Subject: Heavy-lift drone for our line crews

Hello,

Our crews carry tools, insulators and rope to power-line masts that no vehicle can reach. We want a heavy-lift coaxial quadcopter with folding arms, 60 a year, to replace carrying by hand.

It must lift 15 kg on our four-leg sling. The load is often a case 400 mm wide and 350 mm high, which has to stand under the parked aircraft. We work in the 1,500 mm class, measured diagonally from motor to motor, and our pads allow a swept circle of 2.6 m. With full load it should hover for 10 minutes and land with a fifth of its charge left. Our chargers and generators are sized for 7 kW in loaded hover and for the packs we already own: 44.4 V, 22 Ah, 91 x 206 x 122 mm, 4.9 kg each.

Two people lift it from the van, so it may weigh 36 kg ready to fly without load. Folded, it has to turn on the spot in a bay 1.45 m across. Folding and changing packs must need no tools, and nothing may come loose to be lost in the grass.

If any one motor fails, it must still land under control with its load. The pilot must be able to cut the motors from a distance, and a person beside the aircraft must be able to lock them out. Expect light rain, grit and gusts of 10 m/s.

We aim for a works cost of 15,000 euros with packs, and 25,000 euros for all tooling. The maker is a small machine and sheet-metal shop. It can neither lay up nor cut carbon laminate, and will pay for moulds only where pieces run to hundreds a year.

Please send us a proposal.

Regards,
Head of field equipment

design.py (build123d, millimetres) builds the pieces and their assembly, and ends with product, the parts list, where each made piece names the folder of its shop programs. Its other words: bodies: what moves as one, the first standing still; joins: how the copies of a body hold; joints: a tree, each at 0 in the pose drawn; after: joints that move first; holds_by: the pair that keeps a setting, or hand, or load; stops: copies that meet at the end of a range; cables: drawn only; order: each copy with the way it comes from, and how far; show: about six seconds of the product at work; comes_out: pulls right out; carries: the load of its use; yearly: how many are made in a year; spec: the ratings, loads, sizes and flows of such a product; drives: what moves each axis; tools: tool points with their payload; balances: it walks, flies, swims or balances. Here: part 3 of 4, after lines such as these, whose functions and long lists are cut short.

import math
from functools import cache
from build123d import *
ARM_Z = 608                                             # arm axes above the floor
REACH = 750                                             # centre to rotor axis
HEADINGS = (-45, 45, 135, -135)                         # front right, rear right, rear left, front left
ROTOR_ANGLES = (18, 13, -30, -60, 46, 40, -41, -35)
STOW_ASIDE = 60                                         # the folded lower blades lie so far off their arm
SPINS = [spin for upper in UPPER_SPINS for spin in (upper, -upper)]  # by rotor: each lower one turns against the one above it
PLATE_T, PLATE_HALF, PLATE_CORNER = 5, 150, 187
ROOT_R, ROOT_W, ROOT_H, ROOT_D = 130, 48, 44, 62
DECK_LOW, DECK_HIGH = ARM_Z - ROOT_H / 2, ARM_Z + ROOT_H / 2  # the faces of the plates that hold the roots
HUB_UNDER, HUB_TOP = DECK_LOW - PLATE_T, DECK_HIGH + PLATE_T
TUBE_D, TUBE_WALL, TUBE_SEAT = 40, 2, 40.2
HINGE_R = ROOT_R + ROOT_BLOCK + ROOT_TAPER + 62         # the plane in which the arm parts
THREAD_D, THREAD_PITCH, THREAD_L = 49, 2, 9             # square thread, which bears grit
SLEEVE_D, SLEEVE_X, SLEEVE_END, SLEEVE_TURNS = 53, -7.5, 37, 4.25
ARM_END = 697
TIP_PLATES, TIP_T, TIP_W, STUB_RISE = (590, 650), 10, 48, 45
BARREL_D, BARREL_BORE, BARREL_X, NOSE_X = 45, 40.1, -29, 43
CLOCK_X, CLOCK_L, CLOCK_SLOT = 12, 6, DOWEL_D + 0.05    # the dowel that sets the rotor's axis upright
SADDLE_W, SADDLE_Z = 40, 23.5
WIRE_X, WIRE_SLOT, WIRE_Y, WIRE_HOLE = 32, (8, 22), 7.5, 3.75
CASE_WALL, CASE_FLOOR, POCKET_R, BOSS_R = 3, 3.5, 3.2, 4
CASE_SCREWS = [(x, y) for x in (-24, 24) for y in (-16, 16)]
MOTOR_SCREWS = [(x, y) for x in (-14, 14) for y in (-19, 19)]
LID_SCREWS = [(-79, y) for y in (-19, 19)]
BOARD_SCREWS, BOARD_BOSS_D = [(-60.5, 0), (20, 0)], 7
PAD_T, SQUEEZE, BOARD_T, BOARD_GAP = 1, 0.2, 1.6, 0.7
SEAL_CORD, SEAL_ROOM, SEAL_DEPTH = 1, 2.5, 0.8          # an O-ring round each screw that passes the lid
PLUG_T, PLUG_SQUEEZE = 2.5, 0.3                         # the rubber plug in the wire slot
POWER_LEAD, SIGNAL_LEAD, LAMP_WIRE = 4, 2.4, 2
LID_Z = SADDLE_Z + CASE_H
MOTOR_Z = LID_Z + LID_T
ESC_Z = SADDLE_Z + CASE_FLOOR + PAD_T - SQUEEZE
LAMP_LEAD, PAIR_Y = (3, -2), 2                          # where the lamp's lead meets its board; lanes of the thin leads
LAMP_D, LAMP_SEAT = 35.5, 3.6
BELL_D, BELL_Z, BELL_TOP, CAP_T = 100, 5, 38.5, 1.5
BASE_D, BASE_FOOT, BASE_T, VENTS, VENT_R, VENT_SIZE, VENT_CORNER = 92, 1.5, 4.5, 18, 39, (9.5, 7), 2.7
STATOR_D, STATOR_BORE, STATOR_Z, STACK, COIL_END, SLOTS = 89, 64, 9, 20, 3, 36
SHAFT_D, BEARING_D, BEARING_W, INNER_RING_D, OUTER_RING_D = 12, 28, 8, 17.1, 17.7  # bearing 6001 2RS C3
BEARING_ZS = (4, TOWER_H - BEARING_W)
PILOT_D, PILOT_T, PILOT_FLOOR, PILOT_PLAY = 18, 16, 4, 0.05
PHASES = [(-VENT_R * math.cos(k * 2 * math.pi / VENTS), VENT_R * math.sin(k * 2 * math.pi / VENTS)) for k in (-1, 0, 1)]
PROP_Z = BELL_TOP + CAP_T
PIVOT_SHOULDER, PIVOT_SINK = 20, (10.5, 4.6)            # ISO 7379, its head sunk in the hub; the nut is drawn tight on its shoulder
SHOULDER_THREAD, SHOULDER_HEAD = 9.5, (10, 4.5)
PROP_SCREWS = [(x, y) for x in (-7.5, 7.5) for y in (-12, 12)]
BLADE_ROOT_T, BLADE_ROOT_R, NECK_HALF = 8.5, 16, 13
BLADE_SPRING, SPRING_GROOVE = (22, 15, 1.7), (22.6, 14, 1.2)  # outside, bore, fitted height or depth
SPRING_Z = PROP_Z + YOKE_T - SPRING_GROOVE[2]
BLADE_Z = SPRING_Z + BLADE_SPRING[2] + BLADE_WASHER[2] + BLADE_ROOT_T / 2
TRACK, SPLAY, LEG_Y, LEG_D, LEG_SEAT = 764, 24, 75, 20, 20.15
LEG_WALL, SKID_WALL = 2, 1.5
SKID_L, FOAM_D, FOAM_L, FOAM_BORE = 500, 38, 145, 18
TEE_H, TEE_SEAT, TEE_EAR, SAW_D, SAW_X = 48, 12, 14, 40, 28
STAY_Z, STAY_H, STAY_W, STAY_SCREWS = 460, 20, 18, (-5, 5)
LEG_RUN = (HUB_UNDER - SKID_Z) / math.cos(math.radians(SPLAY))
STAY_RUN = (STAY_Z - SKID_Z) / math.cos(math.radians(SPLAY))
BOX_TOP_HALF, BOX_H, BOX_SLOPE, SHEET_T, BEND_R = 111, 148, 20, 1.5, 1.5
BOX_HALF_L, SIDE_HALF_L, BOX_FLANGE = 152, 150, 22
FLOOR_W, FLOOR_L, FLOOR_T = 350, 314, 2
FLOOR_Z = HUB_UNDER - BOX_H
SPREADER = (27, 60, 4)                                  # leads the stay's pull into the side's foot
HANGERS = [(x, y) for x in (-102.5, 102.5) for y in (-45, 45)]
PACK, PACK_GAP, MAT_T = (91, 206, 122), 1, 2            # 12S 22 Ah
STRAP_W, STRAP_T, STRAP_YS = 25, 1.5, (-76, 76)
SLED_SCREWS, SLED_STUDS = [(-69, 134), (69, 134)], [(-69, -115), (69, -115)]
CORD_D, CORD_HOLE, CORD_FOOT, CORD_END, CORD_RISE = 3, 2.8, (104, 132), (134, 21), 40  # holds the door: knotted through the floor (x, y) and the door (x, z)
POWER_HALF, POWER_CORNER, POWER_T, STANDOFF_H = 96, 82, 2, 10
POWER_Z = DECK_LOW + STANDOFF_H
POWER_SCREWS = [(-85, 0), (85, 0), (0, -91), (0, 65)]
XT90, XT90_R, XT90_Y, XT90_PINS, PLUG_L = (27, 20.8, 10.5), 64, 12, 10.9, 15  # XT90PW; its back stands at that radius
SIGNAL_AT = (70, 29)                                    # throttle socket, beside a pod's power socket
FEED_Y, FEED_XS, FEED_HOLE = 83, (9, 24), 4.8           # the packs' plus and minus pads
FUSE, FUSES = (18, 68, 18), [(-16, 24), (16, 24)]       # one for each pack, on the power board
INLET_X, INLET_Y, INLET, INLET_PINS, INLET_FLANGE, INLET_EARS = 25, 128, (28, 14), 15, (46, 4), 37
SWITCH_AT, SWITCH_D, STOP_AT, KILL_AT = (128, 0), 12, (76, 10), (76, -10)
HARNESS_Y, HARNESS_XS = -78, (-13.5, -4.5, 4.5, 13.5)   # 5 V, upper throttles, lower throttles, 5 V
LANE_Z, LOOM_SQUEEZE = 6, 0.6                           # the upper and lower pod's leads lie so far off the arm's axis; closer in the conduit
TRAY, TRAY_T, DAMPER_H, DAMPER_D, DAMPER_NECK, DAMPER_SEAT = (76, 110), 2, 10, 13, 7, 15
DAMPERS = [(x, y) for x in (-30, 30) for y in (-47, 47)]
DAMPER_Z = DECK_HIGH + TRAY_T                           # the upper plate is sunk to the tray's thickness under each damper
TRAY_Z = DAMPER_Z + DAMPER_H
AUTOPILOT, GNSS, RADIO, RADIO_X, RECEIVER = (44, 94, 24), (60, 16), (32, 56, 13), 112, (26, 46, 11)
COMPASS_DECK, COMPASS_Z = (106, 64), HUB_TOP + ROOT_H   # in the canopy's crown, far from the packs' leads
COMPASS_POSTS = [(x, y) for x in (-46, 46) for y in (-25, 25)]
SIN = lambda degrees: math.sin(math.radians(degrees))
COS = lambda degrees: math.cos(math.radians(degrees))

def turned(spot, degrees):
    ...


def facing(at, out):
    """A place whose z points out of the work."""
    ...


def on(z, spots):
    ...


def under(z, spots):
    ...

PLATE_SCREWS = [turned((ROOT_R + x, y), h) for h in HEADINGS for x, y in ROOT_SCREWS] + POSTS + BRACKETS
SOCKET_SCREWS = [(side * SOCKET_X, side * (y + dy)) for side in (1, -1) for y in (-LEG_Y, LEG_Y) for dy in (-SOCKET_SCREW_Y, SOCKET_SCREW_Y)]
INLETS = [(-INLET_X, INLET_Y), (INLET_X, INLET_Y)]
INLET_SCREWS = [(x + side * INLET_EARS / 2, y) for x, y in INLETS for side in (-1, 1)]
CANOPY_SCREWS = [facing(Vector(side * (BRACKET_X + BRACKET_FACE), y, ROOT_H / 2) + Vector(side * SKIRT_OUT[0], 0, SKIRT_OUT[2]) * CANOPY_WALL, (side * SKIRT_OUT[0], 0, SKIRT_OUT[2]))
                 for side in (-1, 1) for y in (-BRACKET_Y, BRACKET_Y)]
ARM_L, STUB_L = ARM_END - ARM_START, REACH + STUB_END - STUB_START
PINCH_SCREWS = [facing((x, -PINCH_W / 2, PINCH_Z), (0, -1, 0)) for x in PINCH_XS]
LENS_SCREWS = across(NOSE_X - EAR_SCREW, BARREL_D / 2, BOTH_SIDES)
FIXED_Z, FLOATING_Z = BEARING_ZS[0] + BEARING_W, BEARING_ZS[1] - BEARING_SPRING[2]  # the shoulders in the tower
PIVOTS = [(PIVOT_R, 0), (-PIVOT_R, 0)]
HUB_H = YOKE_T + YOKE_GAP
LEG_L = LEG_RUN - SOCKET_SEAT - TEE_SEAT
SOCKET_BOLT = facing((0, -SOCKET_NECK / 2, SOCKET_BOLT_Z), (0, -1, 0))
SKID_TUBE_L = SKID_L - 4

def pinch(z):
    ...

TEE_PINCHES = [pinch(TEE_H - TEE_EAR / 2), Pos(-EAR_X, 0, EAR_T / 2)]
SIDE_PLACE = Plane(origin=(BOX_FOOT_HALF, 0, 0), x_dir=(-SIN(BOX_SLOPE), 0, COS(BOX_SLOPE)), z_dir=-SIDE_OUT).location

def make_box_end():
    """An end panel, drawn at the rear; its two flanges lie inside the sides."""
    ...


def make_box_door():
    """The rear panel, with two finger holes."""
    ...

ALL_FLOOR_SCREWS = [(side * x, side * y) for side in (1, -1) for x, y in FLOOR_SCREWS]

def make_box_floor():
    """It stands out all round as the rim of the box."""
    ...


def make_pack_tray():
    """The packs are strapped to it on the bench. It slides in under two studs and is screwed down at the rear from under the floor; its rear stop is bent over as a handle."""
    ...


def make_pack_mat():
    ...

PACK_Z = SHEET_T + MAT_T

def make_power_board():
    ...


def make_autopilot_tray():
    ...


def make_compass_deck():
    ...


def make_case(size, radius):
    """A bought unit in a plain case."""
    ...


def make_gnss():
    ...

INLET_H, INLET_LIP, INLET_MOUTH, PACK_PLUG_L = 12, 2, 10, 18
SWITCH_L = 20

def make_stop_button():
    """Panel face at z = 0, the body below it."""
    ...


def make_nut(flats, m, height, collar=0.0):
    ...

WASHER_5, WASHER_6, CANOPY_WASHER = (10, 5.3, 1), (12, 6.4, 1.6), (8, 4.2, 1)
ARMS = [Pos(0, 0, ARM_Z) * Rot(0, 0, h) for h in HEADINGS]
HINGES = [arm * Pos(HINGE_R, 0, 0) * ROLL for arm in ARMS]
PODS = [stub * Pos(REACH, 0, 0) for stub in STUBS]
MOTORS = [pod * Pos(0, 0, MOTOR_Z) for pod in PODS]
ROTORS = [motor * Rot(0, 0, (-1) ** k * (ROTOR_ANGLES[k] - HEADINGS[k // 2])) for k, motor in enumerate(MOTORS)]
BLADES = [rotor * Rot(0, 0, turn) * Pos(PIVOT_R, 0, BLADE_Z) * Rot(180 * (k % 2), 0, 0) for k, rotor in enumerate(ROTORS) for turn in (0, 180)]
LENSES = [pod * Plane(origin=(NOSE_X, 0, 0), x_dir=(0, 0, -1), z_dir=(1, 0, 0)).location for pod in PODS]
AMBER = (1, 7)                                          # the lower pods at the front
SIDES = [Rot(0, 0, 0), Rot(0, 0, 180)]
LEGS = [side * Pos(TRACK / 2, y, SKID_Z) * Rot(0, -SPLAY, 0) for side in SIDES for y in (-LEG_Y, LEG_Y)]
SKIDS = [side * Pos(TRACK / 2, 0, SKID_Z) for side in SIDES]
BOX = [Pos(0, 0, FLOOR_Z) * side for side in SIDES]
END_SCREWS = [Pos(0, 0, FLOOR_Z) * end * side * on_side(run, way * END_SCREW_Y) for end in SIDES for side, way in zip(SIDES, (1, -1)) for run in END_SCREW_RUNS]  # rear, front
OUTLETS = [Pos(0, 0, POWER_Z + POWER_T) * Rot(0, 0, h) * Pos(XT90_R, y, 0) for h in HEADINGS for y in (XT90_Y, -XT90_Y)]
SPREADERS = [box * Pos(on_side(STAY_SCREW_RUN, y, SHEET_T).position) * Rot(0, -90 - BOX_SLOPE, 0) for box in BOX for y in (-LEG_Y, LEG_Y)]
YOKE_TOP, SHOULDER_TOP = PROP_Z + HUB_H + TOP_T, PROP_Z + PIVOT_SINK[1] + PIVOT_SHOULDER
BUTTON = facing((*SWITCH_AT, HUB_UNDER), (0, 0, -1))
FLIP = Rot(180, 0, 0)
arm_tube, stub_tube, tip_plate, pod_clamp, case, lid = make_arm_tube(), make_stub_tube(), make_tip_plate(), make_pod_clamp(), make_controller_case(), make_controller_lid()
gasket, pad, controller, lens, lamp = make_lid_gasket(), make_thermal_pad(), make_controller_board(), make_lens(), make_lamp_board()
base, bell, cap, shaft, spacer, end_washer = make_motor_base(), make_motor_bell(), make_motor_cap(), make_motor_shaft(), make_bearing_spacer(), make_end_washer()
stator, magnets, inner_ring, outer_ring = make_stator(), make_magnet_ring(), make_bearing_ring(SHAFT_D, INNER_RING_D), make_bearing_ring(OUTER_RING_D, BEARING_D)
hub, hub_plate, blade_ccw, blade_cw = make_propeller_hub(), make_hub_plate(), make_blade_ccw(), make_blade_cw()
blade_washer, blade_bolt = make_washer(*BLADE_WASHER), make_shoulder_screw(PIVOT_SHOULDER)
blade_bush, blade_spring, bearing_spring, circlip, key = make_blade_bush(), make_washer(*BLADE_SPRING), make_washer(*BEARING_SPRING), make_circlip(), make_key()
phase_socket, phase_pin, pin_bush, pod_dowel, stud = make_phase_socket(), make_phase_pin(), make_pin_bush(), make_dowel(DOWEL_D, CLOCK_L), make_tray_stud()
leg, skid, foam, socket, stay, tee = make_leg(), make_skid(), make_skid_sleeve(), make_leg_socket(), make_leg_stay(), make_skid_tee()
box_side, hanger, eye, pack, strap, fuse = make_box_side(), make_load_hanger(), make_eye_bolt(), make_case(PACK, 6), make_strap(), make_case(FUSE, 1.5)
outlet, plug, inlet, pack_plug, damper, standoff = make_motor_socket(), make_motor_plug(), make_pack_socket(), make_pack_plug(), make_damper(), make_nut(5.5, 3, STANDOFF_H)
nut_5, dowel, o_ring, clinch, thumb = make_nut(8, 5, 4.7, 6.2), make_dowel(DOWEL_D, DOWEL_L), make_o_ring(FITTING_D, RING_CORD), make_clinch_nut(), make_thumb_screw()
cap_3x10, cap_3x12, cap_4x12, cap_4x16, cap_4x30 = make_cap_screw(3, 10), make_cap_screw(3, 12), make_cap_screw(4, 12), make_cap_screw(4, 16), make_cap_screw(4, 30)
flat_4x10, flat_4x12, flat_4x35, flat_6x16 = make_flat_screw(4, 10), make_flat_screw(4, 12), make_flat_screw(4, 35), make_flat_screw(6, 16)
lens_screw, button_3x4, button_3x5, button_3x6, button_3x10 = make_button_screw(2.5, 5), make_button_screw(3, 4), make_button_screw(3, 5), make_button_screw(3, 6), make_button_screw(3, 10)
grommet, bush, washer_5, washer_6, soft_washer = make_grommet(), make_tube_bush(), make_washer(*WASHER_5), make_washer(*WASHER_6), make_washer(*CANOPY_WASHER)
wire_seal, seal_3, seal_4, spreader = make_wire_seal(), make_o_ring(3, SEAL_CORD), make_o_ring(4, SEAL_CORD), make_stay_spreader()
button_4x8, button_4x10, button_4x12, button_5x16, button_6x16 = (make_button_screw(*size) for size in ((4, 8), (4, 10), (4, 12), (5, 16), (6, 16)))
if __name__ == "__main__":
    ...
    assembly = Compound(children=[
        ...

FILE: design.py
        *[pod * Pos(CLOCK_X, 0, SADDLE_Z - CLOCK_L) * pod_dowel for pod in PODS],  # Pod dowel
        *[pod * at * cap_4x16 for pod in PODS for at in PINCH_SCREWS],  # Pod pinch screw
        *[pod * Pos(0, 0, SADDLE_Z) * case for pod in PODS],  # Controller case
        *[pod * at * flat_4x10 for pod in PODS for at in on(SADDLE_Z + CASE_FLOOR, CASE_SCREWS)],  # Case screw
        *[pod * Pos(WIRE_X, 0, SADDLE_Z + (CASE_FLOOR - PLUG_T) / 2) * wire_seal for pod in PODS],  # Wire seal
        *[pod * Pos(0, 0, SADDLE_Z + CASE_FLOOR) * pad for pod in PODS],  # Thermal pad
        *[pod * Pos(0, 0, ESC_Z) * controller for pod in PODS],  # Controller board
        *[pod * at * phase_socket for pod in PODS for at in on(ESC_Z + BOARD_T, PHASES)],  # Phase socket
        *[pod * at * button_3x5 for pod in PODS for at in on(ESC_Z + BOARD_T, BOARD_SCREWS)],  # Controller screw
        *[pod * Pos(0, 0, LID_Z) * gasket for pod in PODS],  # Lid gasket
        *[pod * at * seal_4 for pod in PODS for at in on(LID_Z - SEAL_DEPTH / 2, MOTOR_SCREWS)],  # Motor screw seal
        *[pod * at * seal_3 for pod in PODS for at in on(LID_Z - SEAL_DEPTH / 2, LID_SCREWS)],  # Lid screw seal
        *[pod * Pos(0, 0, LID_Z) * lid for pod in PODS],  # Controller lid
        *[pod * at * grommet for pod in PODS for at in on(LID_Z, PHASES)],  # Grommet
        *[pod * at * cap_3x10 for pod in PODS for at in on(MOTOR_Z, LID_SCREWS)],  # Lid screw
        *[at * lens for k, at in enumerate(LENSES) if k not in AMBER],  # Clear lens
        *[LENSES[k] * lens for k in AMBER],  # Amber lens

        *[at * Pos(0, 0, LAMP_SEAT - BOARD_T) * lamp for at in LENSES],  # Lamp board
        *[pod * at * lens_screw for pod in PODS for at in LENS_SCREWS],  # Lens screw
        *[motor * base for motor in MOTORS],  # Motor base
        *[motor * at * cap_4x16 for motor in MOTORS for at in on(BASE_T, MOTOR_SCREWS)],  # Motor screw
        *[motor * Pos(0, 0, STATOR_Z) * stator for motor in MOTORS],  # Stator
        *[motor * at * phase_pin for motor in MOTORS for at in on(0, PHASES)],  # Phase pin
        *[motor * at * pin_bush for motor in MOTORS for at in on(BASE_T, PHASES)],  # Pin bush
        *[motor * Pos(0, 0, BEARING_ZS[0]) * circlip for motor in MOTORS],  # Bearing circlip
        *[motor * Pos(0, 0, FLOATING_Z) * bearing_spring for motor in MOTORS],  # Bearing spring
        *[motor * Pos(0, 0, z) * outer_ring for motor in MOTORS for z in BEARING_ZS],  # Bearing outer ring
        *[rotor * Pos(0, 0, z) * inner_ring for rotor in ROTORS for z in BEARING_ZS],  # Bearing inner ring
        *[rotor * Pos(0, 0, BEARING_ZS[0] + BEARING_W) * spacer for rotor in ROTORS],  # Bearing spacer
        *[rotor * shaft for rotor in ROTORS],  # Motor shaft
        *[rotor * key for rotor in ROTORS],  # Shaft key
        *[rotor * bell for rotor in ROTORS],  # Motor bell
        *[rotor * Pos(0, 0, STATOR_Z) * magnets for rotor in ROTORS],  # Magnet ring
        *[rotor * Pos(0, 0, BELL_TOP) * end_washer for rotor in ROTORS],  # End washer
        *[rotor * Pos(0, 0, BELL_TOP + PILOT_T) * flat_6x16 for rotor in ROTORS],  # End screw
        *[rotor * Pos(0, 0, BELL_TOP) * cap for rotor in ROTORS],  # Motor cap
        *[rotor * Pos(0, 0, PROP_Z) * hub for rotor in ROTORS],  # Propeller hub
        *[rotor * Pos(0, 0, PROP_Z + HUB_H) * hub_plate for rotor in ROTORS],  # Hub plate
        *[rotor * at * flat_4x35 for rotor in ROTORS for at in on(YOKE_TOP, PROP_SCREWS)],  # Propeller screw
        *[rotor * at * blade_bolt for rotor in ROTORS for at in under(PROP_Z + PIVOT_SINK[1], PIVOTS)],  # Blade bolt
        *[rotor * at * washer_5 for rotor in ROTORS for at in on(SHOULDER_TOP, PIVOTS)],  # Blade nut washer
        *[rotor * at * nut_5 for rotor in ROTORS for at in on(SHOULDER_TOP + WASHER_5[2], PIVOTS)],  # Blade nut
        *[rotor * at * blade_spring for rotor in ROTORS for at in on(SPRING_Z, PIVOTS)],  # Blade spring
        *[rotor * at * blade_washer for rotor in ROTORS for z in (SPRING_Z + BLADE_SPRING[2], BLADE_Z + BLADE_ROOT_T / 2) for at in on(z, PIVOTS)],  # Blade washer
        *[at * blade_bush for at in BLADES],  # Blade bush
        *[at * blade_ccw for k, at in enumerate(BLADES) if SPINS[k // 2] > 0],  # Blade CCW
        *[at * blade_cw for k, at in enumerate(BLADES) if SPINS[k // 2] < 0],  # Blade CW
        *[at * Pos(0, 0, TEE_SEAT) * leg for at in LEGS],  # Leg
        *[at * Pos(0, 0, LEG_RUN) * socket for at in LEGS],  # Leg socket
        *[at * washer_5 for at in on(DECK_LOW, SOCKET_SCREWS)],  # Socket washer
        *[at * button_5x16 for at in on(DECK_LOW + WASHER_5[2], SOCKET_SCREWS)],  # Socket screw
        *[at * Pos(0, 0, STAY_RUN) * stay for at in LEGS],  # Leg stay
        *[at * Pos(0, 0, STAY_RUN) * pinch(z) * cap_3x12 for at in LEGS for z in STAY_SCREWS],  # Stay pinch screw
        *[at * spreader for at in SPREADERS],  # Stay spreader
        *[at * Pos(0, 0, SPREADER[2]) * button_5x16 for at in SPREADERS],  # Stay screw
        *[at * tee for at in LEGS],  # Skid tee
        *[at * place * cap_4x12 for at in LEGS for place in TEE_PINCHES],  # Tee pinch screw
        *[at * Pos(0, 0, LEG_RUN) * SOCKET_BOLT * cap_4x30 for at in LEGS],  # Leg bolt
        *[at * facing((0, -SKID_TUBE_L / 2, 0), (0, 1, 0)) * skid for at in SKIDS],  # Skid
        *[at * facing((0, way * SKID_L / 2, 0), (0, -way, 0)) * foam for at in SKIDS for way in (-1, 1)],  # Skid sleeve
        *[at * SIDE_PLACE * box_side for at in BOX],  # Box side
        BOX[1] * make_box_end(),  # Box end-1
        BOX[0] * make_box_door(),  # Box door-1
        BOX[0] * make_box_floor(),  # Box floor-1
        *[at * clinch for at in on(FLOOR_Z + SHEET_T, ALL_FLOOR_SCREWS) + [place * Pos(0, 0, -2 * SHEET_T) * FLIP for place in END_SCREWS] + on(FLOOR_Z + SHEET_T, SLED_SCREWS)],  # Clinch nut
        *[at * button_4x8 for at in under(FLOOR_Z - FLOOR_T, ALL_FLOOR_SCREWS + SLED_STUDS) + END_SCREWS[4:]],  # Box screw
        *[at * thumb for at in END_SCREWS[:4] + under(FLOOR_Z - FLOOR_T, SLED_SCREWS)],  # Thumb screw
        *[at * hanger for at in on(FLOOR_Z, HANGERS)],  # Load hanger
        *[at * washer_6 for at in on(DECK_LOW, HANGERS)],  # Hanger washer
        *[at * button_6x16 for at in on(DECK_LOW + WASHER_6[2], HANGERS)],  # Hanger screw
        *[at * eye for at in under(FLOOR_Z - FLOOR_T, HANGERS)],  # Load eye
        *[at * stud for at in on(FLOOR_Z, SLED_STUDS)],  # Tray stud
        BOX[0] * make_pack_tray(),  # Pack tray-1
        Pos(0, 0, FLOOR_Z + SHEET_T) * make_pack_mat(),  # Pack mat-1
        *[Pos(way * (PACK[0] + PACK_GAP) / 2, 0, FLOOR_Z + PACK_Z) * pack for way in (-1, 1)],  # Battery pack
        *[Pos(0, y, FLOOR_Z) * strap for y in STRAP_YS],  # Pack strap
        *[at * inlet for at in on(HUB_UNDER, INLETS)],  # Pack socket
        *[at * button_3x10 for at in under(HUB_UNDER, INLET_SCREWS)],  # Pack socket screw
        *[at * pack_plug for at in on(HUB_UNDER, INLETS)],  # Pack plug
        Pos(0, 0, POWER_Z) * make_power_board(),  # Power board-1
        *[at * standoff for at in on(DECK_LOW, POWER_SCREWS)],  # Standoff
        *[at * button_3x10 for at in under(HUB_UNDER, POWER_SCREWS)],  # Standoff screw
        *[at * button_3x6 for at in on(POWER_Z + POWER_T, POWER_SCREWS)],  # Power board screw
        *[at * outlet for at in OUTLETS],  # Motor socket
        *[at * plug for at in OUTLETS],  # Motor plug
        *[at * fuse for at in on(POWER_Z + POWER_T, FUSES)],  # Pack fuse
        BUTTON * make_stop_button(),  # Stop button-1
        BUTTON * Pos(0, 0, -PLATE_T) * FLIP * make_nut(14, SWITCH_D, 2.5),  # Button nut-1
        *[at * damper for at in on(DAMPER_Z, DAMPERS)],  # Damper
        Pos(0, 0, TRAY_Z) * make_autopilot_tray(),  # Autopilot tray-1
        Pos(0, 0, TRAY_Z + TRAY_T) * make_case(AUTOPILOT, 4),  # Autopilot-1
        *[at * button_4x12 for at in under(DECK_HIGH, COMPASS_POSTS)],  # Post screw
        Pos(0, 0, COMPASS_Z) * make_compass_deck(),  # Compass deck-1
        *[at * button_4x8 for at in on(COMPASS_Z + TRAY_T, COMPASS_POSTS)],  # Deck screw
        Pos(0, 0, COMPASS_Z + TRAY_T) * make_gnss(),  # Satellite receiver-1
        Pos(-RADIO_X, 0, HUB_TOP) * make_case(RADIO, 3),  # Telemetry radio-1
        Pos(RADIO_X, 0, HUB_TOP) * make_case(RECEIVER, 3),  # Control receiver-1
    ])


# ================================================================ Product
def copies(name, k=0, each=1):
    """The copies of a piece that belong to the k-th arm, pod or leg."""
    return [f"{name}-{k * each + n + 1}" for n in range(each)]


def one(name, k=0):
    return f"{name}-{k + 1}"


def point(place, x=0.0, y=0.0, z=0.0):
    return [round(v, 3) for v in (place * Pos(x, y, z)).position]


def way(place, x=0.0, y=0.0, z=0.0):
    return [round(v, 6) for v in (place * Pos(x, y, z)).position - place.position]


def put(names, place, direction, travel):
    return {"put": [names] if isinstance(names, str) else names, "from": way(place, *direction), "travel": travel}


def group(name, first, *steps):
    return {"group": name, "steps": [{"put": [first]}, *steps]}


def made(folder, material, finish, **more):
    return {"folder": folder, "material": material, "finish": finish, **more}


def unit(name, material, finish, grams, **more):
    return {"bought": name, "material": material, "finish": finish, "grams": grams, **more}


def carbon_tube(d, wall, length):
    """Roll-wrapped stock tube, which its supplier cuts to length and drills."""
    return unit(f"carbon fibre tube {d:g} x {d - 2 * wall:g}, twill, {length:.0f} long", "carbon fibre", "#1d1e21 plastic", round(math.pi * (d - wall) * wall * length * 0.00155))


def thread(male, d, pitch, start, end):
    return {"male": male, "d": d, "pitch": pitch, "from": start, "to": end}


def blade_name(j):
    spin = SPINS[j // 2]
    return one("Blade CCW" if spin > 0 else "Blade CW", sum(SPINS[i // 2] == spin for i in range(j)))


def lens_name(k):
    return one("Amber lens", AMBER.index(k)) if k in AMBER else one("Clear lens", k - sum(a < k for a in AMBER))


WORLD = Location()
X, Y, Z, NX, NY, NZ = (1, 0, 0), (0, 1, 0), (0, 0, 1), (-1, 0, 0), (0, -1, 0), (0, 0, -1)
AL, AL_HARD, AL_SHEET, LAMINATE = "aluminium 6061-T6", "aluminium 7075-T6", "aluminium 5052-H32", "phenolic laminate"
STAINLESS, TEMPERED, BRASS = "stainless steel 303", "alloy steel 42CrMo4", "brass C360"
BLACK, BRIGHT, DARK_SHEET = "#1b1c1e anodised aluminium", "aluminium", "#202124 plastic"
MOTOR = "frameless outrunner motor 89 x 20, 36 slots, 42 poles, 100 rpm/V, 44.4 V, 63 A peak"
CORNERS = ("front right", "rear right", "rear left", "front left")
ARM_NAMES = [f"{corner} arm" for corner in CORNERS]
FOLDS = [f"{corner} fold" for corner in CORNERS]
LOCKS = [f"{corner} sleeve" for corner in CORNERS]
ROTOR_NAMES = [f"{corner} {level} rotor" for corner in CORNERS for level in ("upper", "lower")]
BLADE_NAMES = [f"{rotor[:-6]} blade {n}" for rotor in ROTOR_NAMES for n in (1, 2)]
POD_PIECES = {"Stub tube": 1, "Pod clamp": 1, "Pod pinch screw": 2, "Controller case": 1, "Case screw": 4, "Wire seal": 1, "Thermal pad": 1, "Controller board": 1, "Controller screw": 2, "Lid gasket": 1,
              "Motor screw seal": 4, "Lid screw seal": 2, "Controller lid": 1, "Grommet": 3, "Lid screw": 2, "Lamp board": 1, "Lens screw": 2, "Motor base": 1, "Motor screw": 4, "Stator": 1, "Bearing outer ring": 2,
              "Pod dowel": 1, "Phase socket": 3, "Phase pin": 3, "Pin bush": 3, "Bearing circlip": 1, "Bearing spring": 1}
ARM_PIECES = {"Outer fitting": 1, "Hinge link": 1, "Link dowel": 2, "Arm tube": 1, "Tube bush": 1, "Tip plate": 2, "Locating screw": 12, "Tube rivet": 4}
ROTOR_PIECES = {"Motor bell": 1, "Magnet ring": 1, "Motor shaft": 1, "Bearing inner ring": 2, "Bearing spacer": 1, "End washer": 1, "End screw": 1, "Motor cap": 1,
                "Propeller hub": 1, "Hub plate": 1, "Propeller screw": 4, "Blade bolt": 2, "Blade washer": 4, "Blade nut washer": 2, "Blade nut": 2, "Blade spring": 2, "Shaft key": 1}


def of(pieces, k):
    return [copy for name, each in pieces.items() for copy in copies(name, k, each)]


def pod_steps(k):
    pod, n = PODS[k], lambda name, each=1: copies(name, k, each)
    rings = [list(pair) for pair in zip(n("Bearing outer ring", 2), n("Bearing inner ring", 2))]
    return [
        group(f"shaft {k + 1}", one("Motor shaft", k), put(rings[0], pod, Z, 55)),
        group(f"winding {k + 1}", one("Stator", k), put(n("Phase pin", 3), pod, NZ, 10)),
        group(f"stator {k + 1}", one("Motor base", k), put(f"@shaft {k + 1}", pod, NZ, 55), put(n("Bearing circlip"), pod, NZ, 10), put(n("Bearing spacer") + n("Bearing spring"), pod, Z, 45),
              put(rings[1], pod, Z, 40), put(n("Shaft key"), ROTORS[k], X, 8), put(n("Pin bush", 3), pod, Z, 30), put(f"@winding {k + 1}", pod, Z, 70)),
        group(f"controller {k + 1}", one("Controller board", k), put(n("Phase socket", 3), pod, Z, 10)),
        group(f"bell {k + 1}", one("Motor bell", k), put(n("Magnet ring"), pod, NZ, 35)),
        group(f"lamp {k + 1}", lens_name(k), put(n("Lamp board"), pod, NX, 25)),
        group(f"lid {k + 1}", one("Controller lid", k), put(n("Grommet", 3), pod, Z, 10)),
        group(f"pod {k + 1}", one("Pod clamp", k), put(n("Pod dowel"), pod, Z, 10), put(n("Controller case"), pod, Z, 20), put(n("Case screw", 4), pod, Z, 35), put(n("Wire seal"), pod, Z, 30),
              put(n("Thermal pad"), pod, Z, 30), put(f"@controller {k + 1}", pod, Z, 30), put(n("Controller screw", 2), pod, Z, 30), put(n("Lid gasket") + n("Motor screw seal", 4) + n("Lid screw seal", 2), pod, Z, 10),
              put(f"@lid {k + 1}", pod, Z, 15), put(n("Lid screw", 2), pod, Z, 25), put(f"@stator {k + 1}", pod, Z, 30), put(n("Motor screw", 4), pod, Z, 65), put(f"@bell {k + 1}", pod, Z, 55),
              put(n("End washer"), pod, Z, 20), put(n("End screw"), pod, Z, 25), put(n("Motor cap"), pod, Z, 25), put(f"@lamp {k + 1}", pod, X, 25),
              *[put(name, pod, side, 25) for name, side in zip(n("Lens screw", 2), (Y, NY))])]


def arm_steps(a):
    arm, hinge, n = ARMS[a], HINGES[a], lambda name, each=1: copies(name, a, each)
    locating, rivets = n("Locating screw", 12), n("Tube rivet", 4)
    return [
        group(f"arm {a + 1}", one("Outer fitting", a), put(n("Hinge link"), hinge, NY, 30), put(n("Link dowel", 2), hinge, Z, 40), put(n("Arm tube"), arm, X, 45)),
        put(f"@arm {a + 1}", arm, X, 60), put(n("Pivot pin"), hinge, Z, 35),
        group(f"sleeve {a + 1}", one("Lock sleeve", a), put(n("Sleeve O-ring"), arm, X, 12)),
        {"put": [f"@sleeve {a + 1}"], "path": [way(arm, SLEEVE_TURNS * THREAD_PITCH), way(arm, ARM_END - HINGE_R + 10)], "lead": THREAD_PITCH, "at": point(HINGES[a])},
        put(rivets[0::2], hinge, Y, 15), put(rivets[1::2], hinge, NY, 15),
        *[put(plate, arm, X, 130) for plate in n("Tip plate", 2)], put(n("Stub tube", 2), arm, X, 120),
        put(locating[0::2], arm, Y, 12), put(locating[1::2], arm, NY, 12), put(n("Tube bush"), arm, X, 12),
        *[step for k in (2 * a, 2 * a + 1) for step in (*pod_steps(k), put(f"@pod {k + 1}", PODS[k], X, 120), put(copies("Pod pinch screw", k, 2), PODS[k], NY, 35))]]


def root_steps(a):
    screws = copies("Fitting screw", a, 2)
    return [group(f"root {a + 1}", one("Arm root", a), put(one("Inner fitting", a), ARMS[a], X, 35), put(screws[0], ARMS[a], Z, 15), put(screws[1], ARMS[a], NZ, 15),
                  put(one("Root bung", a), ARMS[a], NX, 12)),
            put(f"@root {a + 1}", WORLD, Z, 30)]


def propeller_steps(k):
    pod, n = PODS[k], lambda name, each=1: copies(name, k, each)
    blades = (2 * k, 2 * k + 1)
    return [*[group(f"blade {j + 1}", one("Blade bush", j), put(blade_name(j), pod, Z, 20)) for j in blades],
            group(f"propeller {k + 1}", one("Propeller hub", k), put(n("Blade bolt", 2), pod, NZ, 40), put(n("Blade spring", 2), pod, Z, 30), put(n("Blade washer", 4)[:2], pod, Z, 30),
                  *[put(f"@blade {j + 1}", pod, Z, 35) for j in blades], put(n("Blade washer", 4)[2:], pod, Z, 20), put(n("Hub plate"), pod, Z, 20),
                  put(n("Blade nut washer", 2), pod, Z, 15), put(n("Blade nut", 2), pod, Z, 15)),
            put(f"@propeller {k + 1}", pod, Z, 25), put(n("Propeller screw", 4), pod, Z, 40)]


def gear_steps(s):
    side, legs = SIDES[s], (2 * s, 2 * s + 1)
    down = LEGS[2 * s]
    pair = lambda name: copies(name, s, 2)
    pinches = [copies("Tee pinch screw", k, 2) for k in legs]
    return [
        put(pair("Leg"), down, NZ, 40), put(pair("Leg stay"), down, NZ, 490),
        *[put(names, down, NY, 40) for k in legs for names in (one("Leg bolt", k), copies("Stay pinch screw", k, 2))],
        put(pair("Stay spreader"), side, NX, 25), put(pair("Stay screw"), SPREADERS[2 * s], Z, 20), put(pair("Skid tee"), down, NZ, 45), put(one("Skid", s), side, Y, 360),
        *[put(screws[0], down, NY, 25) for screws in pinches], put([screws[1] for screws in pinches], down, Z, 60),
        *[put(name, side, end, FOAM_L + 10) for name, end in zip(pair("Skid sleeve"), (NY, Y))]]


PANELS, SLED_NUTS = ("Box door-1", "Box end-1"), copies("Clinch nut", 7, 2)


def panel_steps(e):
    """Nuts are pressed into an end panel. The front one goes on and is screwed from the sides; the door brings its thumb screws with it."""
    nuts, places = copies("Clinch nut", 0, 14)[6 + 4 * e:10 + 4 * e], END_SCREWS[4 * e:4 * e + 4]
    screws = copies("Box screw", 0, 12)[8:] if e else copies("Thumb screw", 0, 4)
    driven = [put(screws[:2], places[0], Z, 15), put(screws[2:], places[2], Z, 15)]
    before, after = ([], driven) if e else (driven, [])
    return [group(f"end {e + 1}", PANELS[e], put(nuts[:2], places[0], NZ, 8), put(nuts[2:], places[2], NZ, 8), *before), put(f"@end {e + 1}", SIDES[e], Y, 35), *after]


N_PLATE = len(PLATE_SCREWS)
ORDER = [
    {"put": ["Lower plate-1"]},
    put(copies("Pack socket", 0, 2), WORLD, Z, 20), put(copies("Pack socket screw", 0, 4), WORLD, NZ, 15), put("Stop button-1", WORLD, NZ, 30), put("Button nut-1", WORLD, Z, 25),
    *[step for a in range(4) for step in root_steps(a)],
    put(copies("Spacer post", 0, 4) + copies("Canopy bracket", 0, 4), WORLD, Z, 50), put(copies("Plate screw", 0, N_PLATE), WORLD, NZ, 16),
    put(copies("Leg socket", 0, 4), WORLD, NZ, 15), put(copies("Socket washer", 0, 8), WORLD, Z, 50), put(copies("Socket screw", 0, 8), WORLD, Z, 60),
    put(copies("Standoff", 0, 4), WORLD, Z, 50), put(copies("Standoff screw", 0, 4), WORLD, NZ, 15),
    group("power board", "Power board-1", put(copies("Motor socket", 0, 8) + copies("Pack fuse", 0, 2), WORLD, Z, 15)), put("@power board", WORLD, Z, 50), put(copies("Power board screw", 0, 4), WORLD, Z, 45),
    *[step for s in (0, 1) for step in (group(f"side {s + 1}", one("Box side", s), put(copies("Clinch nut", s, 3), WORLD, Z, 8)), put(f"@side {s + 1}", WORLD, NZ, 15))],
    put(copies("Load hanger", 0, 4), WORLD, NZ, 20), put(copies("Hanger washer", 0, 4), WORLD, Z, 50), put(copies("Hanger screw", 0, 4), WORLD, Z, 55),
    *gear_steps(0), *gear_steps(1),
    *[step for a in range(4) for step in arm_steps(a)],
    *[put(copies("Motor plug", a, 2), ARMS[a], X, 14) for a in range(4)],
    group("deck", "Upper plate-1", put(copies("Damper", 0, 4), WORLD, Z, 12), put("Autopilot tray-1", WORLD, Z, 10), put("Autopilot-1", WORLD, Z, 10),
          put(["Telemetry radio-1", "Control receiver-1"], WORLD, Z, 20), put(copies("Spacer post", 1, 4), WORLD, Z, 40), put(copies("Post screw", 0, 4), WORLD, NZ, 15),
          put("Compass deck-1", WORLD, Z, 10), put(copies("Deck screw", 0, 4), WORLD, Z, 15), put("Satellite receiver-1", WORLD, Z, 10)),
    put("@deck", WORLD, Z, 20), put(copies("Plate screw", 1, N_PLATE), WORLD, Z, 20),
    group("floor", "Box floor-1", put(copies("Tray stud", 0, 2), WORLD, Z, 10), put(copies("Box screw", 3, 2), WORLD, NZ, 15)),
    put("@floor", WORLD, NZ, 30), put(copies("Box screw", 0, 6), WORLD, NZ, 15), put(copies("Load eye", 0, 4), WORLD, NZ, 20), *panel_steps(1),
    group("packs", "Pack tray-1", put(SLED_NUTS, WORLD, Z, 8), put(copies("Thumb screw", 2, 2), WORLD, NZ, 15), put("Pack mat-1", WORLD, Z, 60), put(copies("Battery pack", 0, 2), WORLD, Z, 60), {"put": copies("Pack strap", 0, 2), "in_place": "threaded"}),
    put("@packs", WORLD, Y, 300), put(copies("Pack plug", 0, 2), WORLD, NZ, 15), *panel_steps(0),
    put("Canopy-1", WORLD, Z, 100), *[put(copies(name, side, 2), CANOPY_SCREWS[2 * side], Z, 15) for side in (0, 1) for name in ("Canopy washer", "Canopy screw")],
    *[step for k in range(8) for step in propeller_steps(k)]]


def nearest(angle, period):
    return (angle + period / 2) % period - period / 2


def stowed(k):
    """Rotor k with both blades folded side by side: the upper ones back along the arm, the lower ones aside, where they clear the legs."""
    square = HEADINGS[k // 2] + 90 - STOW_ASIDE * (k % 2)
    turn = nearest(square - ROTOR_ANGLES[k], 180)
    first = 1 if abs(nearest(ROTOR_ANGLES[k] + turn - square, 360)) < 1 else -1
    return {ROTOR_NAMES[k]: turn, BLADE_NAMES[2 * k]: 90 * first, BLADE_NAMES[2 * k + 1]: -90 * first}


STOWED = {joint: value for k in range(8) for joint, value in stowed(k).items()}
UNLOCKED = 360 * SLEEVE_TURNS

# Rails and leads
#   44.4 V (50.4 V charged), about 170 A in loaded hover, 500 A for seconds: two 12S packs in parallel, 8 AWG through anti-spark plugs to the power board, which has a 250 A fuse for each.
#   44.4 V, 21 A in hover, 63 A peak to each pod: a 70 A fuse, a shunt,
#     then two 12 AWG wires through root, fold and arm to the controller board. The autopilot reads the bus voltage, the sum of the eight shunts
#     and the board's alarms for a blown pack fuse, seen by the voltage across it, and for a broken stop lead.
#   Motors: each controller (100 V MOSFETs) measures its bridge's current and temperature and holds the current to 63 A, so 4,000 rpm on any charge.
#     The stator's three pins plug into it; no encoder, no brake. It stores the phase order, the same in both pods of an arm, as the lower one hangs inverted.
#   12 V 0.3 A and 3.3 V on each controller, for gate drivers, processor and the lamp lead: a dark lamp shows a dead pod.
#   5 V 3 A, twice, from the power board to the autopilot, which feeds satellite receiver and telemetry radio. The board feeds the control receiver itself, by the kill switch's lead.
#   Throttle: autopilot, one latched harness for the upper and one for the lower rotors, plain tracks on the power board, one lead to each controller.
#   Stop: the eight switches take the 44.4 V off the pods, in two separate channels, upper and lower. From a distance the pilot's kill switch does it, by two outputs of the
#     control receiver and past the autopilot; the button's two closing contacts do it, and lock the drives out while hands are on the aircraft.
#     A broken lead stops nothing, and one shorted channel leaves four rotors and 560 N.
#     By a resistor at each stop lead's far end the board sees a break: on the ground it then keeps the switches open, in flight it only warns.
RED, DARK, GREY = "#b3261e rubber", "black rubber", "#55585c rubber"
TURN_R, CONDUIT_D, CONDUIT_RS = 14, 21, (HINGE_R - 80, HINGE_R + 110)
COIL_START_R, COIL_END_R, COIL_TURNS, COIL_R = CONDUIT_RS[1], ARM_END - 25, 3, 13.4


def stop_at(body, place, at, direction):
    return [body, point(place, *at), way(place, *direction)]


def coil(arm, body, y, z):
    """A loose spiral in the arm tube, the same for every lead: 110 mm of slack, of which the fold takes 60."""
    steps, rise = 4 * COIL_TURNS, (COIL_END_R - COIL_START_R) / (2 * math.pi * COIL_TURNS)
    for n in range(1, steps):
        u, v = turned((COIL_R, 0), math.degrees(math.atan2(z, y)) + 90 * n)
        yield stop_at(body, arm, (COIL_START_R + (COIL_END_R - COIL_START_R) * n / steps, u, v), Vector(rise, -v, u).normalized())


def over_hinge(a, y, z):
    """Two places in the root and two in the arm, between which the loom bends."""
    return [stop_at(body, ARMS[a], (r, y, z), X) for body, rs in (("frame", (CONDUIT_RS[0], HINGE_R - 25)), (ARM_NAMES[a], (HINGE_R + 30, CONDUIT_RS[1]))) for r in rs]


def pod_lead(k, d, finish, lane, start):
    """From the power board through root, fold and arm, then round into the pod's nose and up to its controller."""
    arm, body, up = ARMS[k // 2], ARM_NAMES[k // 2], (-1) ** k
    z, nose = up * LANE_Z, REACH + WIRE_X
    close = (LOOM_SQUEEZE * lane, LOOM_SQUEEZE * z)
    return {"d": d, "finish": finish, "through": [
        *[stop_at("frame", arm, at, direction) for at, direction in start],
        *[stop_at("frame", arm, (r, lane, z), X) for r in (ROOT_R, ROOT_R + 40)], *over_hinge(k // 2, *close),
        *coil(arm, body, lane, z), stop_at(body, arm, (ARM_END, lane, z), X),
        stop_at(body, arm, (nose - TURN_R, lane, z), X), stop_at(body, arm, (nose, lane, z + up * TURN_R), (0, 0, up)), stop_at(body, arm, (nose, lane, up * (STUB_RISE + ESC_Z)), (0, 0, up))]}


def pod_cables(k):
    pod, body, up, board = PODS[k], ARM_NAMES[k // 2], (-1) ** k, POWER_Z + POWER_T - ARM_Z
    plug_end, (socket, aside), high = XT90_R + XT90[0] + PLUG_L, SIGNAL_AT, board + XT90[2] + 9
    power = [pod_lead(k, POWER_LEAD, DARK, side * WIRE_Y, [((plug_end, up * XT90_Y + side * XT90_PINS / 2, board + XT90[2] / 2), X)]) for side in (1, -1)]
    signal = pod_lead(k, SIGNAL_LEAD, DARK, up * PAIR_Y, [((socket, up * aside, board), Z), ((socket + 10, up * (aside - 10), high), (COS(45), -up * SIN(45), 0)), ((plug_end, up * PAIR_Y, high), X)])
    lamp = {"d": LAMP_WIRE, "finish": RED, "through": [stop_at(body, pod, (WIRE_X, -PAIR_Y, ESC_Z), NZ), stop_at(body, pod, (WIRE_X, -PAIR_Y, 10), NZ),
                                                       stop_at(body, pod, (NOSE_X + LAMP_SEAT - BOARD_T, LAMP_LEAD[1], -LAMP_LEAD[0]), X)]}
    return [*power, signal, lamp]


def hub_cable(d, finish, *stops):
    return {"d": d, "finish": finish, "through": [stop_at("frame", WORLD, at, direction) for at, direction in stops]}


def pack_cables(side, pole):
    x, feed, finish = side * (INLET_X + (pole - 0.5) * INLET_PINS), side * FEED_XS[pole], (RED, DARK)[pole]
    plug_end, top = HUB_UNDER - INLET_LIP - PACK_PLUG_L, DECK_HIGH - 9
    return [hub_cable(6.5, finish, ((x, PACK[1] / 2, plug_end - 35), Y), ((x, INLET_Y, plug_end - 10), Z), ((x, INLET_Y, plug_end), Z)),
            hub_cable(6.5, finish, ((x, INLET_Y, HUB_UNDER + INLET_H), Z), (((x + feed) / 2, (INLET_Y + FEED_Y) / 2, top), NY), ((feed, FEED_Y, POWER_Z + POWER_T), NZ))]


PILOT_Z, PUCK_Z, RECEIVER_Z = TRAY_Z + TRAY_T + AUTOPILOT[2] / 2, COMPASS_Z + TRAY_T + 5, HUB_TOP + 6
CABLES = [
    *[cable for k in range(8) for cable in pod_cables(k)],
    *[cable for side in (1, -1) for pole in (0, 1) for cable in pack_cables(side, pole)],
    # Slit corrugated conduit, tied to the loom in the root: it shields the leads in the open fold, and pushes them back into the arm as it closes
    *[{"d": CONDUIT_D, "finish": "black plastic", "through": over_hinge(a, 0, 0)} for a in range(4)],
    # Polyamide cord that holds the door
    hub_cable(CORD_D, "black plastic", ((*CORD_FOOT, FLOOR_Z), Z), ((*CORD_FOOT, FLOOR_Z + CORD_RISE), Z),
              (((CORD_FOOT[0] + CORD_END[0]) / 2, CORD_FOOT[1], FLOOR_Z + CORD_RISE + (CORD_END[0] - CORD_FOOT[0]) / 2), X),
              ((CORD_END[0], CORD_FOOT[1], FLOOR_Z + CORD_RISE), NZ), ((CORD_END[0], BOX_HALF_L - SHEET_T, FLOOR_Z + CORD_END[1]), Y)),
    *[hub_cable(3.5, GREY, ((x, HARNESS_Y, POWER_Z + POWER_T), Z), ((x, HARNESS_Y, PILOT_Z - 18), Z), ((x, HARNESS_Y + 18, PILOT_Z), Y), ((x, -AUTOPILOT[1] / 2, PILOT_Z), Y)) for x in HARNESS_XS],
    hub_cable(3, GREY, ((0, AUTOPILOT[1] / 2, PILOT_Z), Y), ((0, AUTOPILOT[1] / 2 + 15, (PILOT_Z + PUCK_Z) / 2), Z), ((0, AUTOPILOT[1] / 2, PUCK_Z), NY), ((0, GNSS[0] / 2, PUCK_Z), NY)),
    hub_cable(3, GREY, ((-AUTOPILOT[0] / 2, 0, PILOT_Z), NX), ((RADIO[0] / 2 - RADIO_X, 0, RECEIVER_Z), NX)),
    hub_cable(3, GREY, ((AUTOPILOT[0] / 2, 0, PILOT_Z), X), ((RADIO_X - RECEIVER[0] / 2, 0, RECEIVER_Z), X)),
    hub_cable(3, GREY, ((RADIO_X - RECEIVER[0] / 2, KILL_AT[1], RECEIVER_Z), NX), ((KILL_AT[0] + 9, KILL_AT[1], RECEIVER_Z), NX), ((*KILL_AT, RECEIVER_Z - 9), NZ), ((*KILL_AT, POWER_Z + POWER_T), NZ)),
    *[hub_cable(SIGNAL_LEAD, finish, ((SWITCH_AT[0], y, HUB_UNDER + SWITCH_L), Z), ((SWITCH_AT[0] - 14, y, DECK_HIGH - 14), NX), ((STOP_AT[0] + 14 + 1.25 * y, STOP_AT[1] + y, DECK_HIGH - 14), NX),
                ((STOP_AT[0] + 1.25 * y, STOP_AT[1], POWER_Z + POWER_T), NZ)) for y, finish in ((-2, RED), (2, DARK))]]

product = {
    "name": "Heavy-lift coaxial quadcopter",
    "yearly": 60,
    "balances": True,
    "pieces": {
        "Lower plate": made("lower_plate", LAMINATE, DARK_SHEET),
        "Upper plate": made("upper_plate", LAMINATE, DARK_SHEET),
        "Spacer post": made("spacer_post", AL, BLACK),
        "Canopy bracket": made("canopy_bracket", AL, BLACK),
        "Canopy": made("canopy", "ASA", "#e4eaec plastic"),

        "Arm root": made("arm_root", AL, BLACK),
        "Inner fitting": made("inner_fitting", AL_HARD, BLACK),
        "Outer fitting": made("outer_fitting", AL_HARD, BLACK),
        "Hinge link": made("hinge_link", TEMPERED, "blackened steel"),
        "Lock sleeve": made("lock_sleeve", AL, BLACK),
        "Root bung": made("root_bung", "rubber EPDM", "black rubber"),
        "Tip plate": made("tip_plate", AL, BRIGHT),
        "Pod clamp": made("pod_clamp", AL, BLACK),
        "Controller case": made("controller_case", AL, BLACK),
        "Controller lid": made("controller_lid", AL, BLACK),
        "Lid gasket": made("lid_gasket", "rubber EPDM", "black rubber"),
        "Wire seal": made("wire_seal", "rubber EPDM", "black rubber"),
        "Thermal pad": made("thermal_pad", "silicone", "grey rubber"),
        "Controller board": made("controller_board", "FR4", "green plastic"),
        "Clear lens": made("lens", "PC", "clear"),
        "Amber lens": made("lens", "PC", "#e0b428 plastic"),
        "Lamp board": made("lamp_board", "FR4", "white plastic"),
        "Motor base": made("motor_base", AL, BLACK),
        "Motor bell": made("motor_bell", AL, BLACK),
        "Motor cap": made("motor_cap", AL_SHEET, BLACK),
        "Motor shaft": made("motor_shaft", STAINLESS, "stainless steel"),
        "Bearing spacer": made("bearing_spacer", STAINLESS, "stainless steel"),
        "End washer": made("end_washer", AL_HARD, BRIGHT),
        "Propeller hub": made("propeller_hub", AL, BRIGHT),
        "Hub plate": made("hub_plate", AL, BRIGHT),
        "Blade CCW": made("blade_ccw", "PA6-GF30", "#2f3237 plastic"),
        "Blade CW": made("blade_cw", "PA6-GF30", "#2f3237 plastic"),
        "Blade bush": made("blade_bush", BRASS, "brass"),
        "Skid sleeve": made("skid_sleeve", "foam", "#2a2b2d rubber"),
        "Leg socket": made("leg_socket", AL, BLACK),
        "Leg stay": made("leg_stay", AL, BLACK),
        "Skid tee": made("skid_tee", AL, BLACK),
        "Box side": made("box_side", AL_SHEET, "#101413 paint"),
        "Box end": made("box_end", AL_SHEET, "#101413 paint"),
        "Box door": made("box_door", AL_SHEET, "#101413 paint"),
        "Box floor": made("box_floor", AL_SHEET, "#101413 paint"),
        "Stay spreader": made("stay_spreader", AL, BLACK),
        "Load hanger": made("load_hanger", AL, BLACK),
        "Pack tray": made("pack_tray", AL_SHEET, BRIGHT),
        "Tray stud": made("tray_stud", AL, BRIGHT),
        "Pack mat": made("pack_mat", "rubber EPDM", "black rubber"),
        "Power board": made("power_board", "FR4", "green plastic"),
        "Autopilot tray": made("autopilot_tray", LAMINATE, DARK_SHEET),
        "Compass deck": made("compass_deck", LAMINATE, DARK_SHEET),
        "Arm tube": carbon_tube(TUBE_D, TUBE_WALL, ARM_L),
        "Stub tube": carbon_tube(TUBE_D, TUBE_WALL, STUB_L),
        "Leg": carbon_tube(LEG_D, LEG_WALL, LEG_L),
        "Skid": carbon_tube(LEG_D, SKID_WALL, SKID_TUBE_L),
        "Stator": unit(MOTOR, "electrical steel", "copper", 400),
        "Magnet ring": unit(MOTOR, "steel", "steel", 140),
        "Bearing outer ring": {"bought": "BEARING 6001"},
        "Bearing inner ring": {"bought": "BEARING 6001"},
        "Bearing spring": unit("nested bearing preload wave spring 27.6 x 22, 4 turns of 0.3 strip, 3 waves, 3.9 free, 200 N at 2", "spring steel", "steel", 2.1),
        "Bearing circlip": unit("circlip DIN 472 28 x 1.2", "spring steel", "blackened steel", 1.8, flexible=True),
        "Shaft key": unit("parallel key DIN 6885 A 3 x 3 x 10", "steel", "steel", 0.7),
        "Phase pin": unit("gold-plated bullet contact pin 4 mm, 80 A", "brass", "gold", 2),
        "Phase socket": unit("gold-plated bullet contact socket 4 mm for boards, 80 A", "brass", "gold", 1.1),
        "Pin bush": unit("insulating shoulder bush 4.1 x 5.9 x 3", "PA6", "white plastic", 0.1),
        "Battery pack": unit("lithium polymer pack 12S 44.4 V 22 Ah 25C with protection board and thermistor", "lithium polymer", "#35383d plastic", 4900),
        "Pack strap": unit("hook-and-loop cinch strap 25 x 700", "fabric", "black fabric", 20, flexible=True),
        "Pack socket": unit("anti-spark panel socket QS8, 110 A, 300 A peak", "PA6", "black plastic", 18,
                            threads=[thread(False, 3, 0.5, [x, 0, PLATE_T], [x, 0, PLATE_T + INLET_FLANGE[1]]) for x in (-INLET_EARS / 2, INLET_EARS / 2)]),
        "Pack plug": unit("anti-spark plug QS8, 110 A, 300 A peak", "PA6", "black plastic", 18),
        "Pack fuse": unit("slow strip fuse 250 A, 70 V DC, on two screw terminals for boards", "PA6", "black plastic", 45),
        "Motor socket": unit("XT90PW board socket, 45 A, 90 A peak", "PA6", "yellow plastic", 9),
        "Motor plug": unit("XT90 plug, 45 A, 90 A peak", "PA6", "yellow plastic", 7),
        "Stop button": unit("latching stop button 12 mm, two closing gold contacts, IP67, 24 V 1 A", "PA6", "red plastic", 7, threads=[thread(True, SWITCH_D, 0.75, [0, 0, 0], [0, 0, -12])]),
        "Button nut": unit("panel nut M12 x 0.75", "brass", "nickel", 1.5, threads=[thread(False, SWITCH_D, 0.75, [0, 0, 0], [0, 0, 2.5])]),
        "Autopilot": unit("flight controller with gyroscopes, accelerometers and barometer, 5 V 2.5 W", "ABS", "#d9661f plastic", 75),
        "Satellite receiver": unit("GNSS receiver with compass, 5 V 0.5 W", "ABS", "black plastic", 35),
        "Telemetry radio": unit("telemetry radio 868 MHz with inner aerial, 5 V 1 W", "ABS", "dark grey plastic", 25),
        "Control receiver": unit("radio control receiver 2.4 GHz with two switched outputs, 5 V 0.5 W", "ABS", "dark grey plastic", 15),
        "Damper": unit("vibration damper ball 12 x 10", "silicone", "#3b6fb5 rubber", 1.3),
        "Standoff": unit("hex standoff M3 x 10, tapped through", "brass", "nickel", 1.6, threads=[thread(False, 3, 0.5, [0, 0, 0], [0, 0, STANDOFF_H])]),
        "Blade washer": unit("stainless shim washer 6.2 x 22 x 0.5", "stainless steel", "stainless steel", 1.4),
        "Blade spring": unit("stainless wave spring 22 x 15, 2.8 free, 70 N at 1.7", "stainless steel", "stainless steel", 0.6),
        "Blade bolt": unit(f"shoulder screw ISO 7379 6 x {PIVOT_SHOULDER}, M5", "stainless steel", "stainless steel", 8.4,
                           threads=[thread(True, 5, 0.8, [0, 0, -PIVOT_SHOULDER], [0, 0, -PIVOT_SHOULDER - SHOULDER_THREAD])]),
        "Pivot pin": unit("hardened stainless dowel pin ISO 8734 6 x 24", "stainless steel", "stainless steel", 5.3),
        "Link dowel": unit("hardened dowel pin ISO 8734 4 x 20", "steel", "steel", 2),
        "Pod dowel": {"bought": "ISO2338 4x6", "finish": "stainless steel"},
        "Tube rivet": unit("blind rivet ISO 15983 3.2 x 8", "stainless steel", "stainless steel", 0.5, set=True),
        "Sleeve O-ring": {"bought": "ORING 43x1.5"},
        "Motor screw seal": {"bought": "ORING 4x1"},
        "Lid screw seal": {"bought": "ORING 3x1"},
        "Load eye": unit("lifting eye bolt DIN 580 M6", "stainless steel", "stainless steel", 28, threads=[thread(True, 6, 1, [0, 0, 0], [0, 0, -13])]),
        "Thumb screw": unit("knurled thumb screw DIN 653 M4 x 8", "steel", "blackened steel", 6, threads=[thread(True, 4, 0.7, [0, 0, 0], [0, 0, -8])]),
        "Grommet": unit("cable grommet 3.5 x 6, for a 3.5 wall", "silicone", "black rubber", 0.1),
        "Tube bush": unit("open tube bush 40 x 2", "PA6", "black plastic", 2.3),
        "Canopy washer": unit("sealing washer 4.2 x 8 x 1", "silicone", "#e4eaec rubber", 0.05),
        "Clinch nut": {"bought": "CLINCH M4"},
        # Screws without a lock nut are set in threadlocker, which also seals their threads; the thumb screws have a locking patch, and tips spread behind their nuts, which keep them in door and tray
        **{name: {"bought": size, "finish": "stainless steel"} for name, size in {
            "Plate screw": "ISO10642 M4x12", "Canopy screw": "ISO7380 M4x10", "Fitting screw": "ISO7380 M3x4", "Case screw": "ISO10642 M4x10", "Controller screw": "ISO7380 M3x5",
            "Lens screw": "ISO7380 M2.5x5", "Motor screw": "ISO4762 M4x16", "End screw": "ISO10642 M6x16", "Propeller screw": "ISO10642 M4x35", "Socket screw": "ISO7380 M5x16",
            "Stay screw": "ISO7380 M5x16", "Hanger screw": "ISO7380 M6x16", "Pack socket screw": "ISO7380 M3x10", "Standoff screw": "ISO7380 M3x10", "Power board screw": "ISO7380 M3x6",
            "Blade nut": "ISO7040 M5", "Blade nut washer": "ISO7089 M5", "Socket washer": "ISO7089 M5", "Hanger washer": "ISO7089 M6",
            "Locating screw": "ISO7380 M3x6", "Post screw": "ISO7380 M4x12", "Deck screw": "ISO7380 M4x8"}.items()},
        **{name: {"bought": size, "finish": "blackened steel"} for name, size in {
            "Pod pinch screw": "ISO4762 M4x16", "Lid screw": "ISO4762 M3x10", "Stay pinch screw": "ISO4762 M3x12",
            "Tee pinch screw": "ISO4762 M4x12", "Leg bolt": "ISO4762 M4x30", "Box screw": "ISO7380 M4x8"}.items()},
    },
    "bodies": {
        "frame": ["Lower plate-1"],
        **{ARM_NAMES[a]: of(ARM_PIECES, a) + [c for k in (2 * a, 2 * a + 1) for c in of(POD_PIECES, k) + [lens_name(k)]] for a in range(4)},
        **{LOCKS[a]: [one("Lock sleeve", a), one("Sleeve O-ring", a)] for a in range(4)},
        **{ROTOR_NAMES[k]: of(ROTOR_PIECES, k) for k in range(8)},
        **{BLADE_NAMES[j]: [blade_name(j), one("Blade bush", j)] for j in range(16)},
    },
    "joins": [
        *[[one(a, n), one(b, n), "glue"] for n in range(4) for a, b in (("Inner fitting", "Arm root"), ("Arm tube", "Outer fitting"))],
        *[[dowel, one("Outer fitting", a), "press"] for a in range(4) for dowel in copies("Link dowel", a, 2)],
        *[[one("Pivot pin", a), one("Inner fitting", a), "press"] for a in range(4)],
        *[[plate, held, "glue"] for a in range(4) for plate in copies("Tip plate", a, 2) for held in [one("Arm tube", a), *copies("Stub tube", a, 2)]],
        *[[one(a, k), one(b, k), how] for k in range(8) for a, b, how in (("Pod clamp", "Stub tube", "clamp"), ("Stator", "Motor base", "glue"), ("Magnet ring", "Motor bell", "glue"))],
        *[[rivet, one("Arm tube", a), "stake"] for a in range(4) for rivet in copies("Tube rivet", a, 4)],
        *[[one(a, n * k), one(b, k), how] for k in range(8) for a, n, b, how in (("Bearing outer ring", 2, "Motor base", "press"), ("Bearing circlip", 1, "Motor base", "snap"), ("Pod dowel", 1, "Pod clamp", "press"))],
        *[[one(a, n), one(b, n // 3), "solder"] for n in range(24) for a, b in (("Phase pin", "Stator"), ("Phase socket", "Controller board"))],
        *[[blade_name(j), one("Blade bush", j), "overmould"] for j in range(16)],
        *[[ring, one("Motor shaft", k), "press"] for k in range(8) for ring in copies("Bearing inner ring", k, 2)],
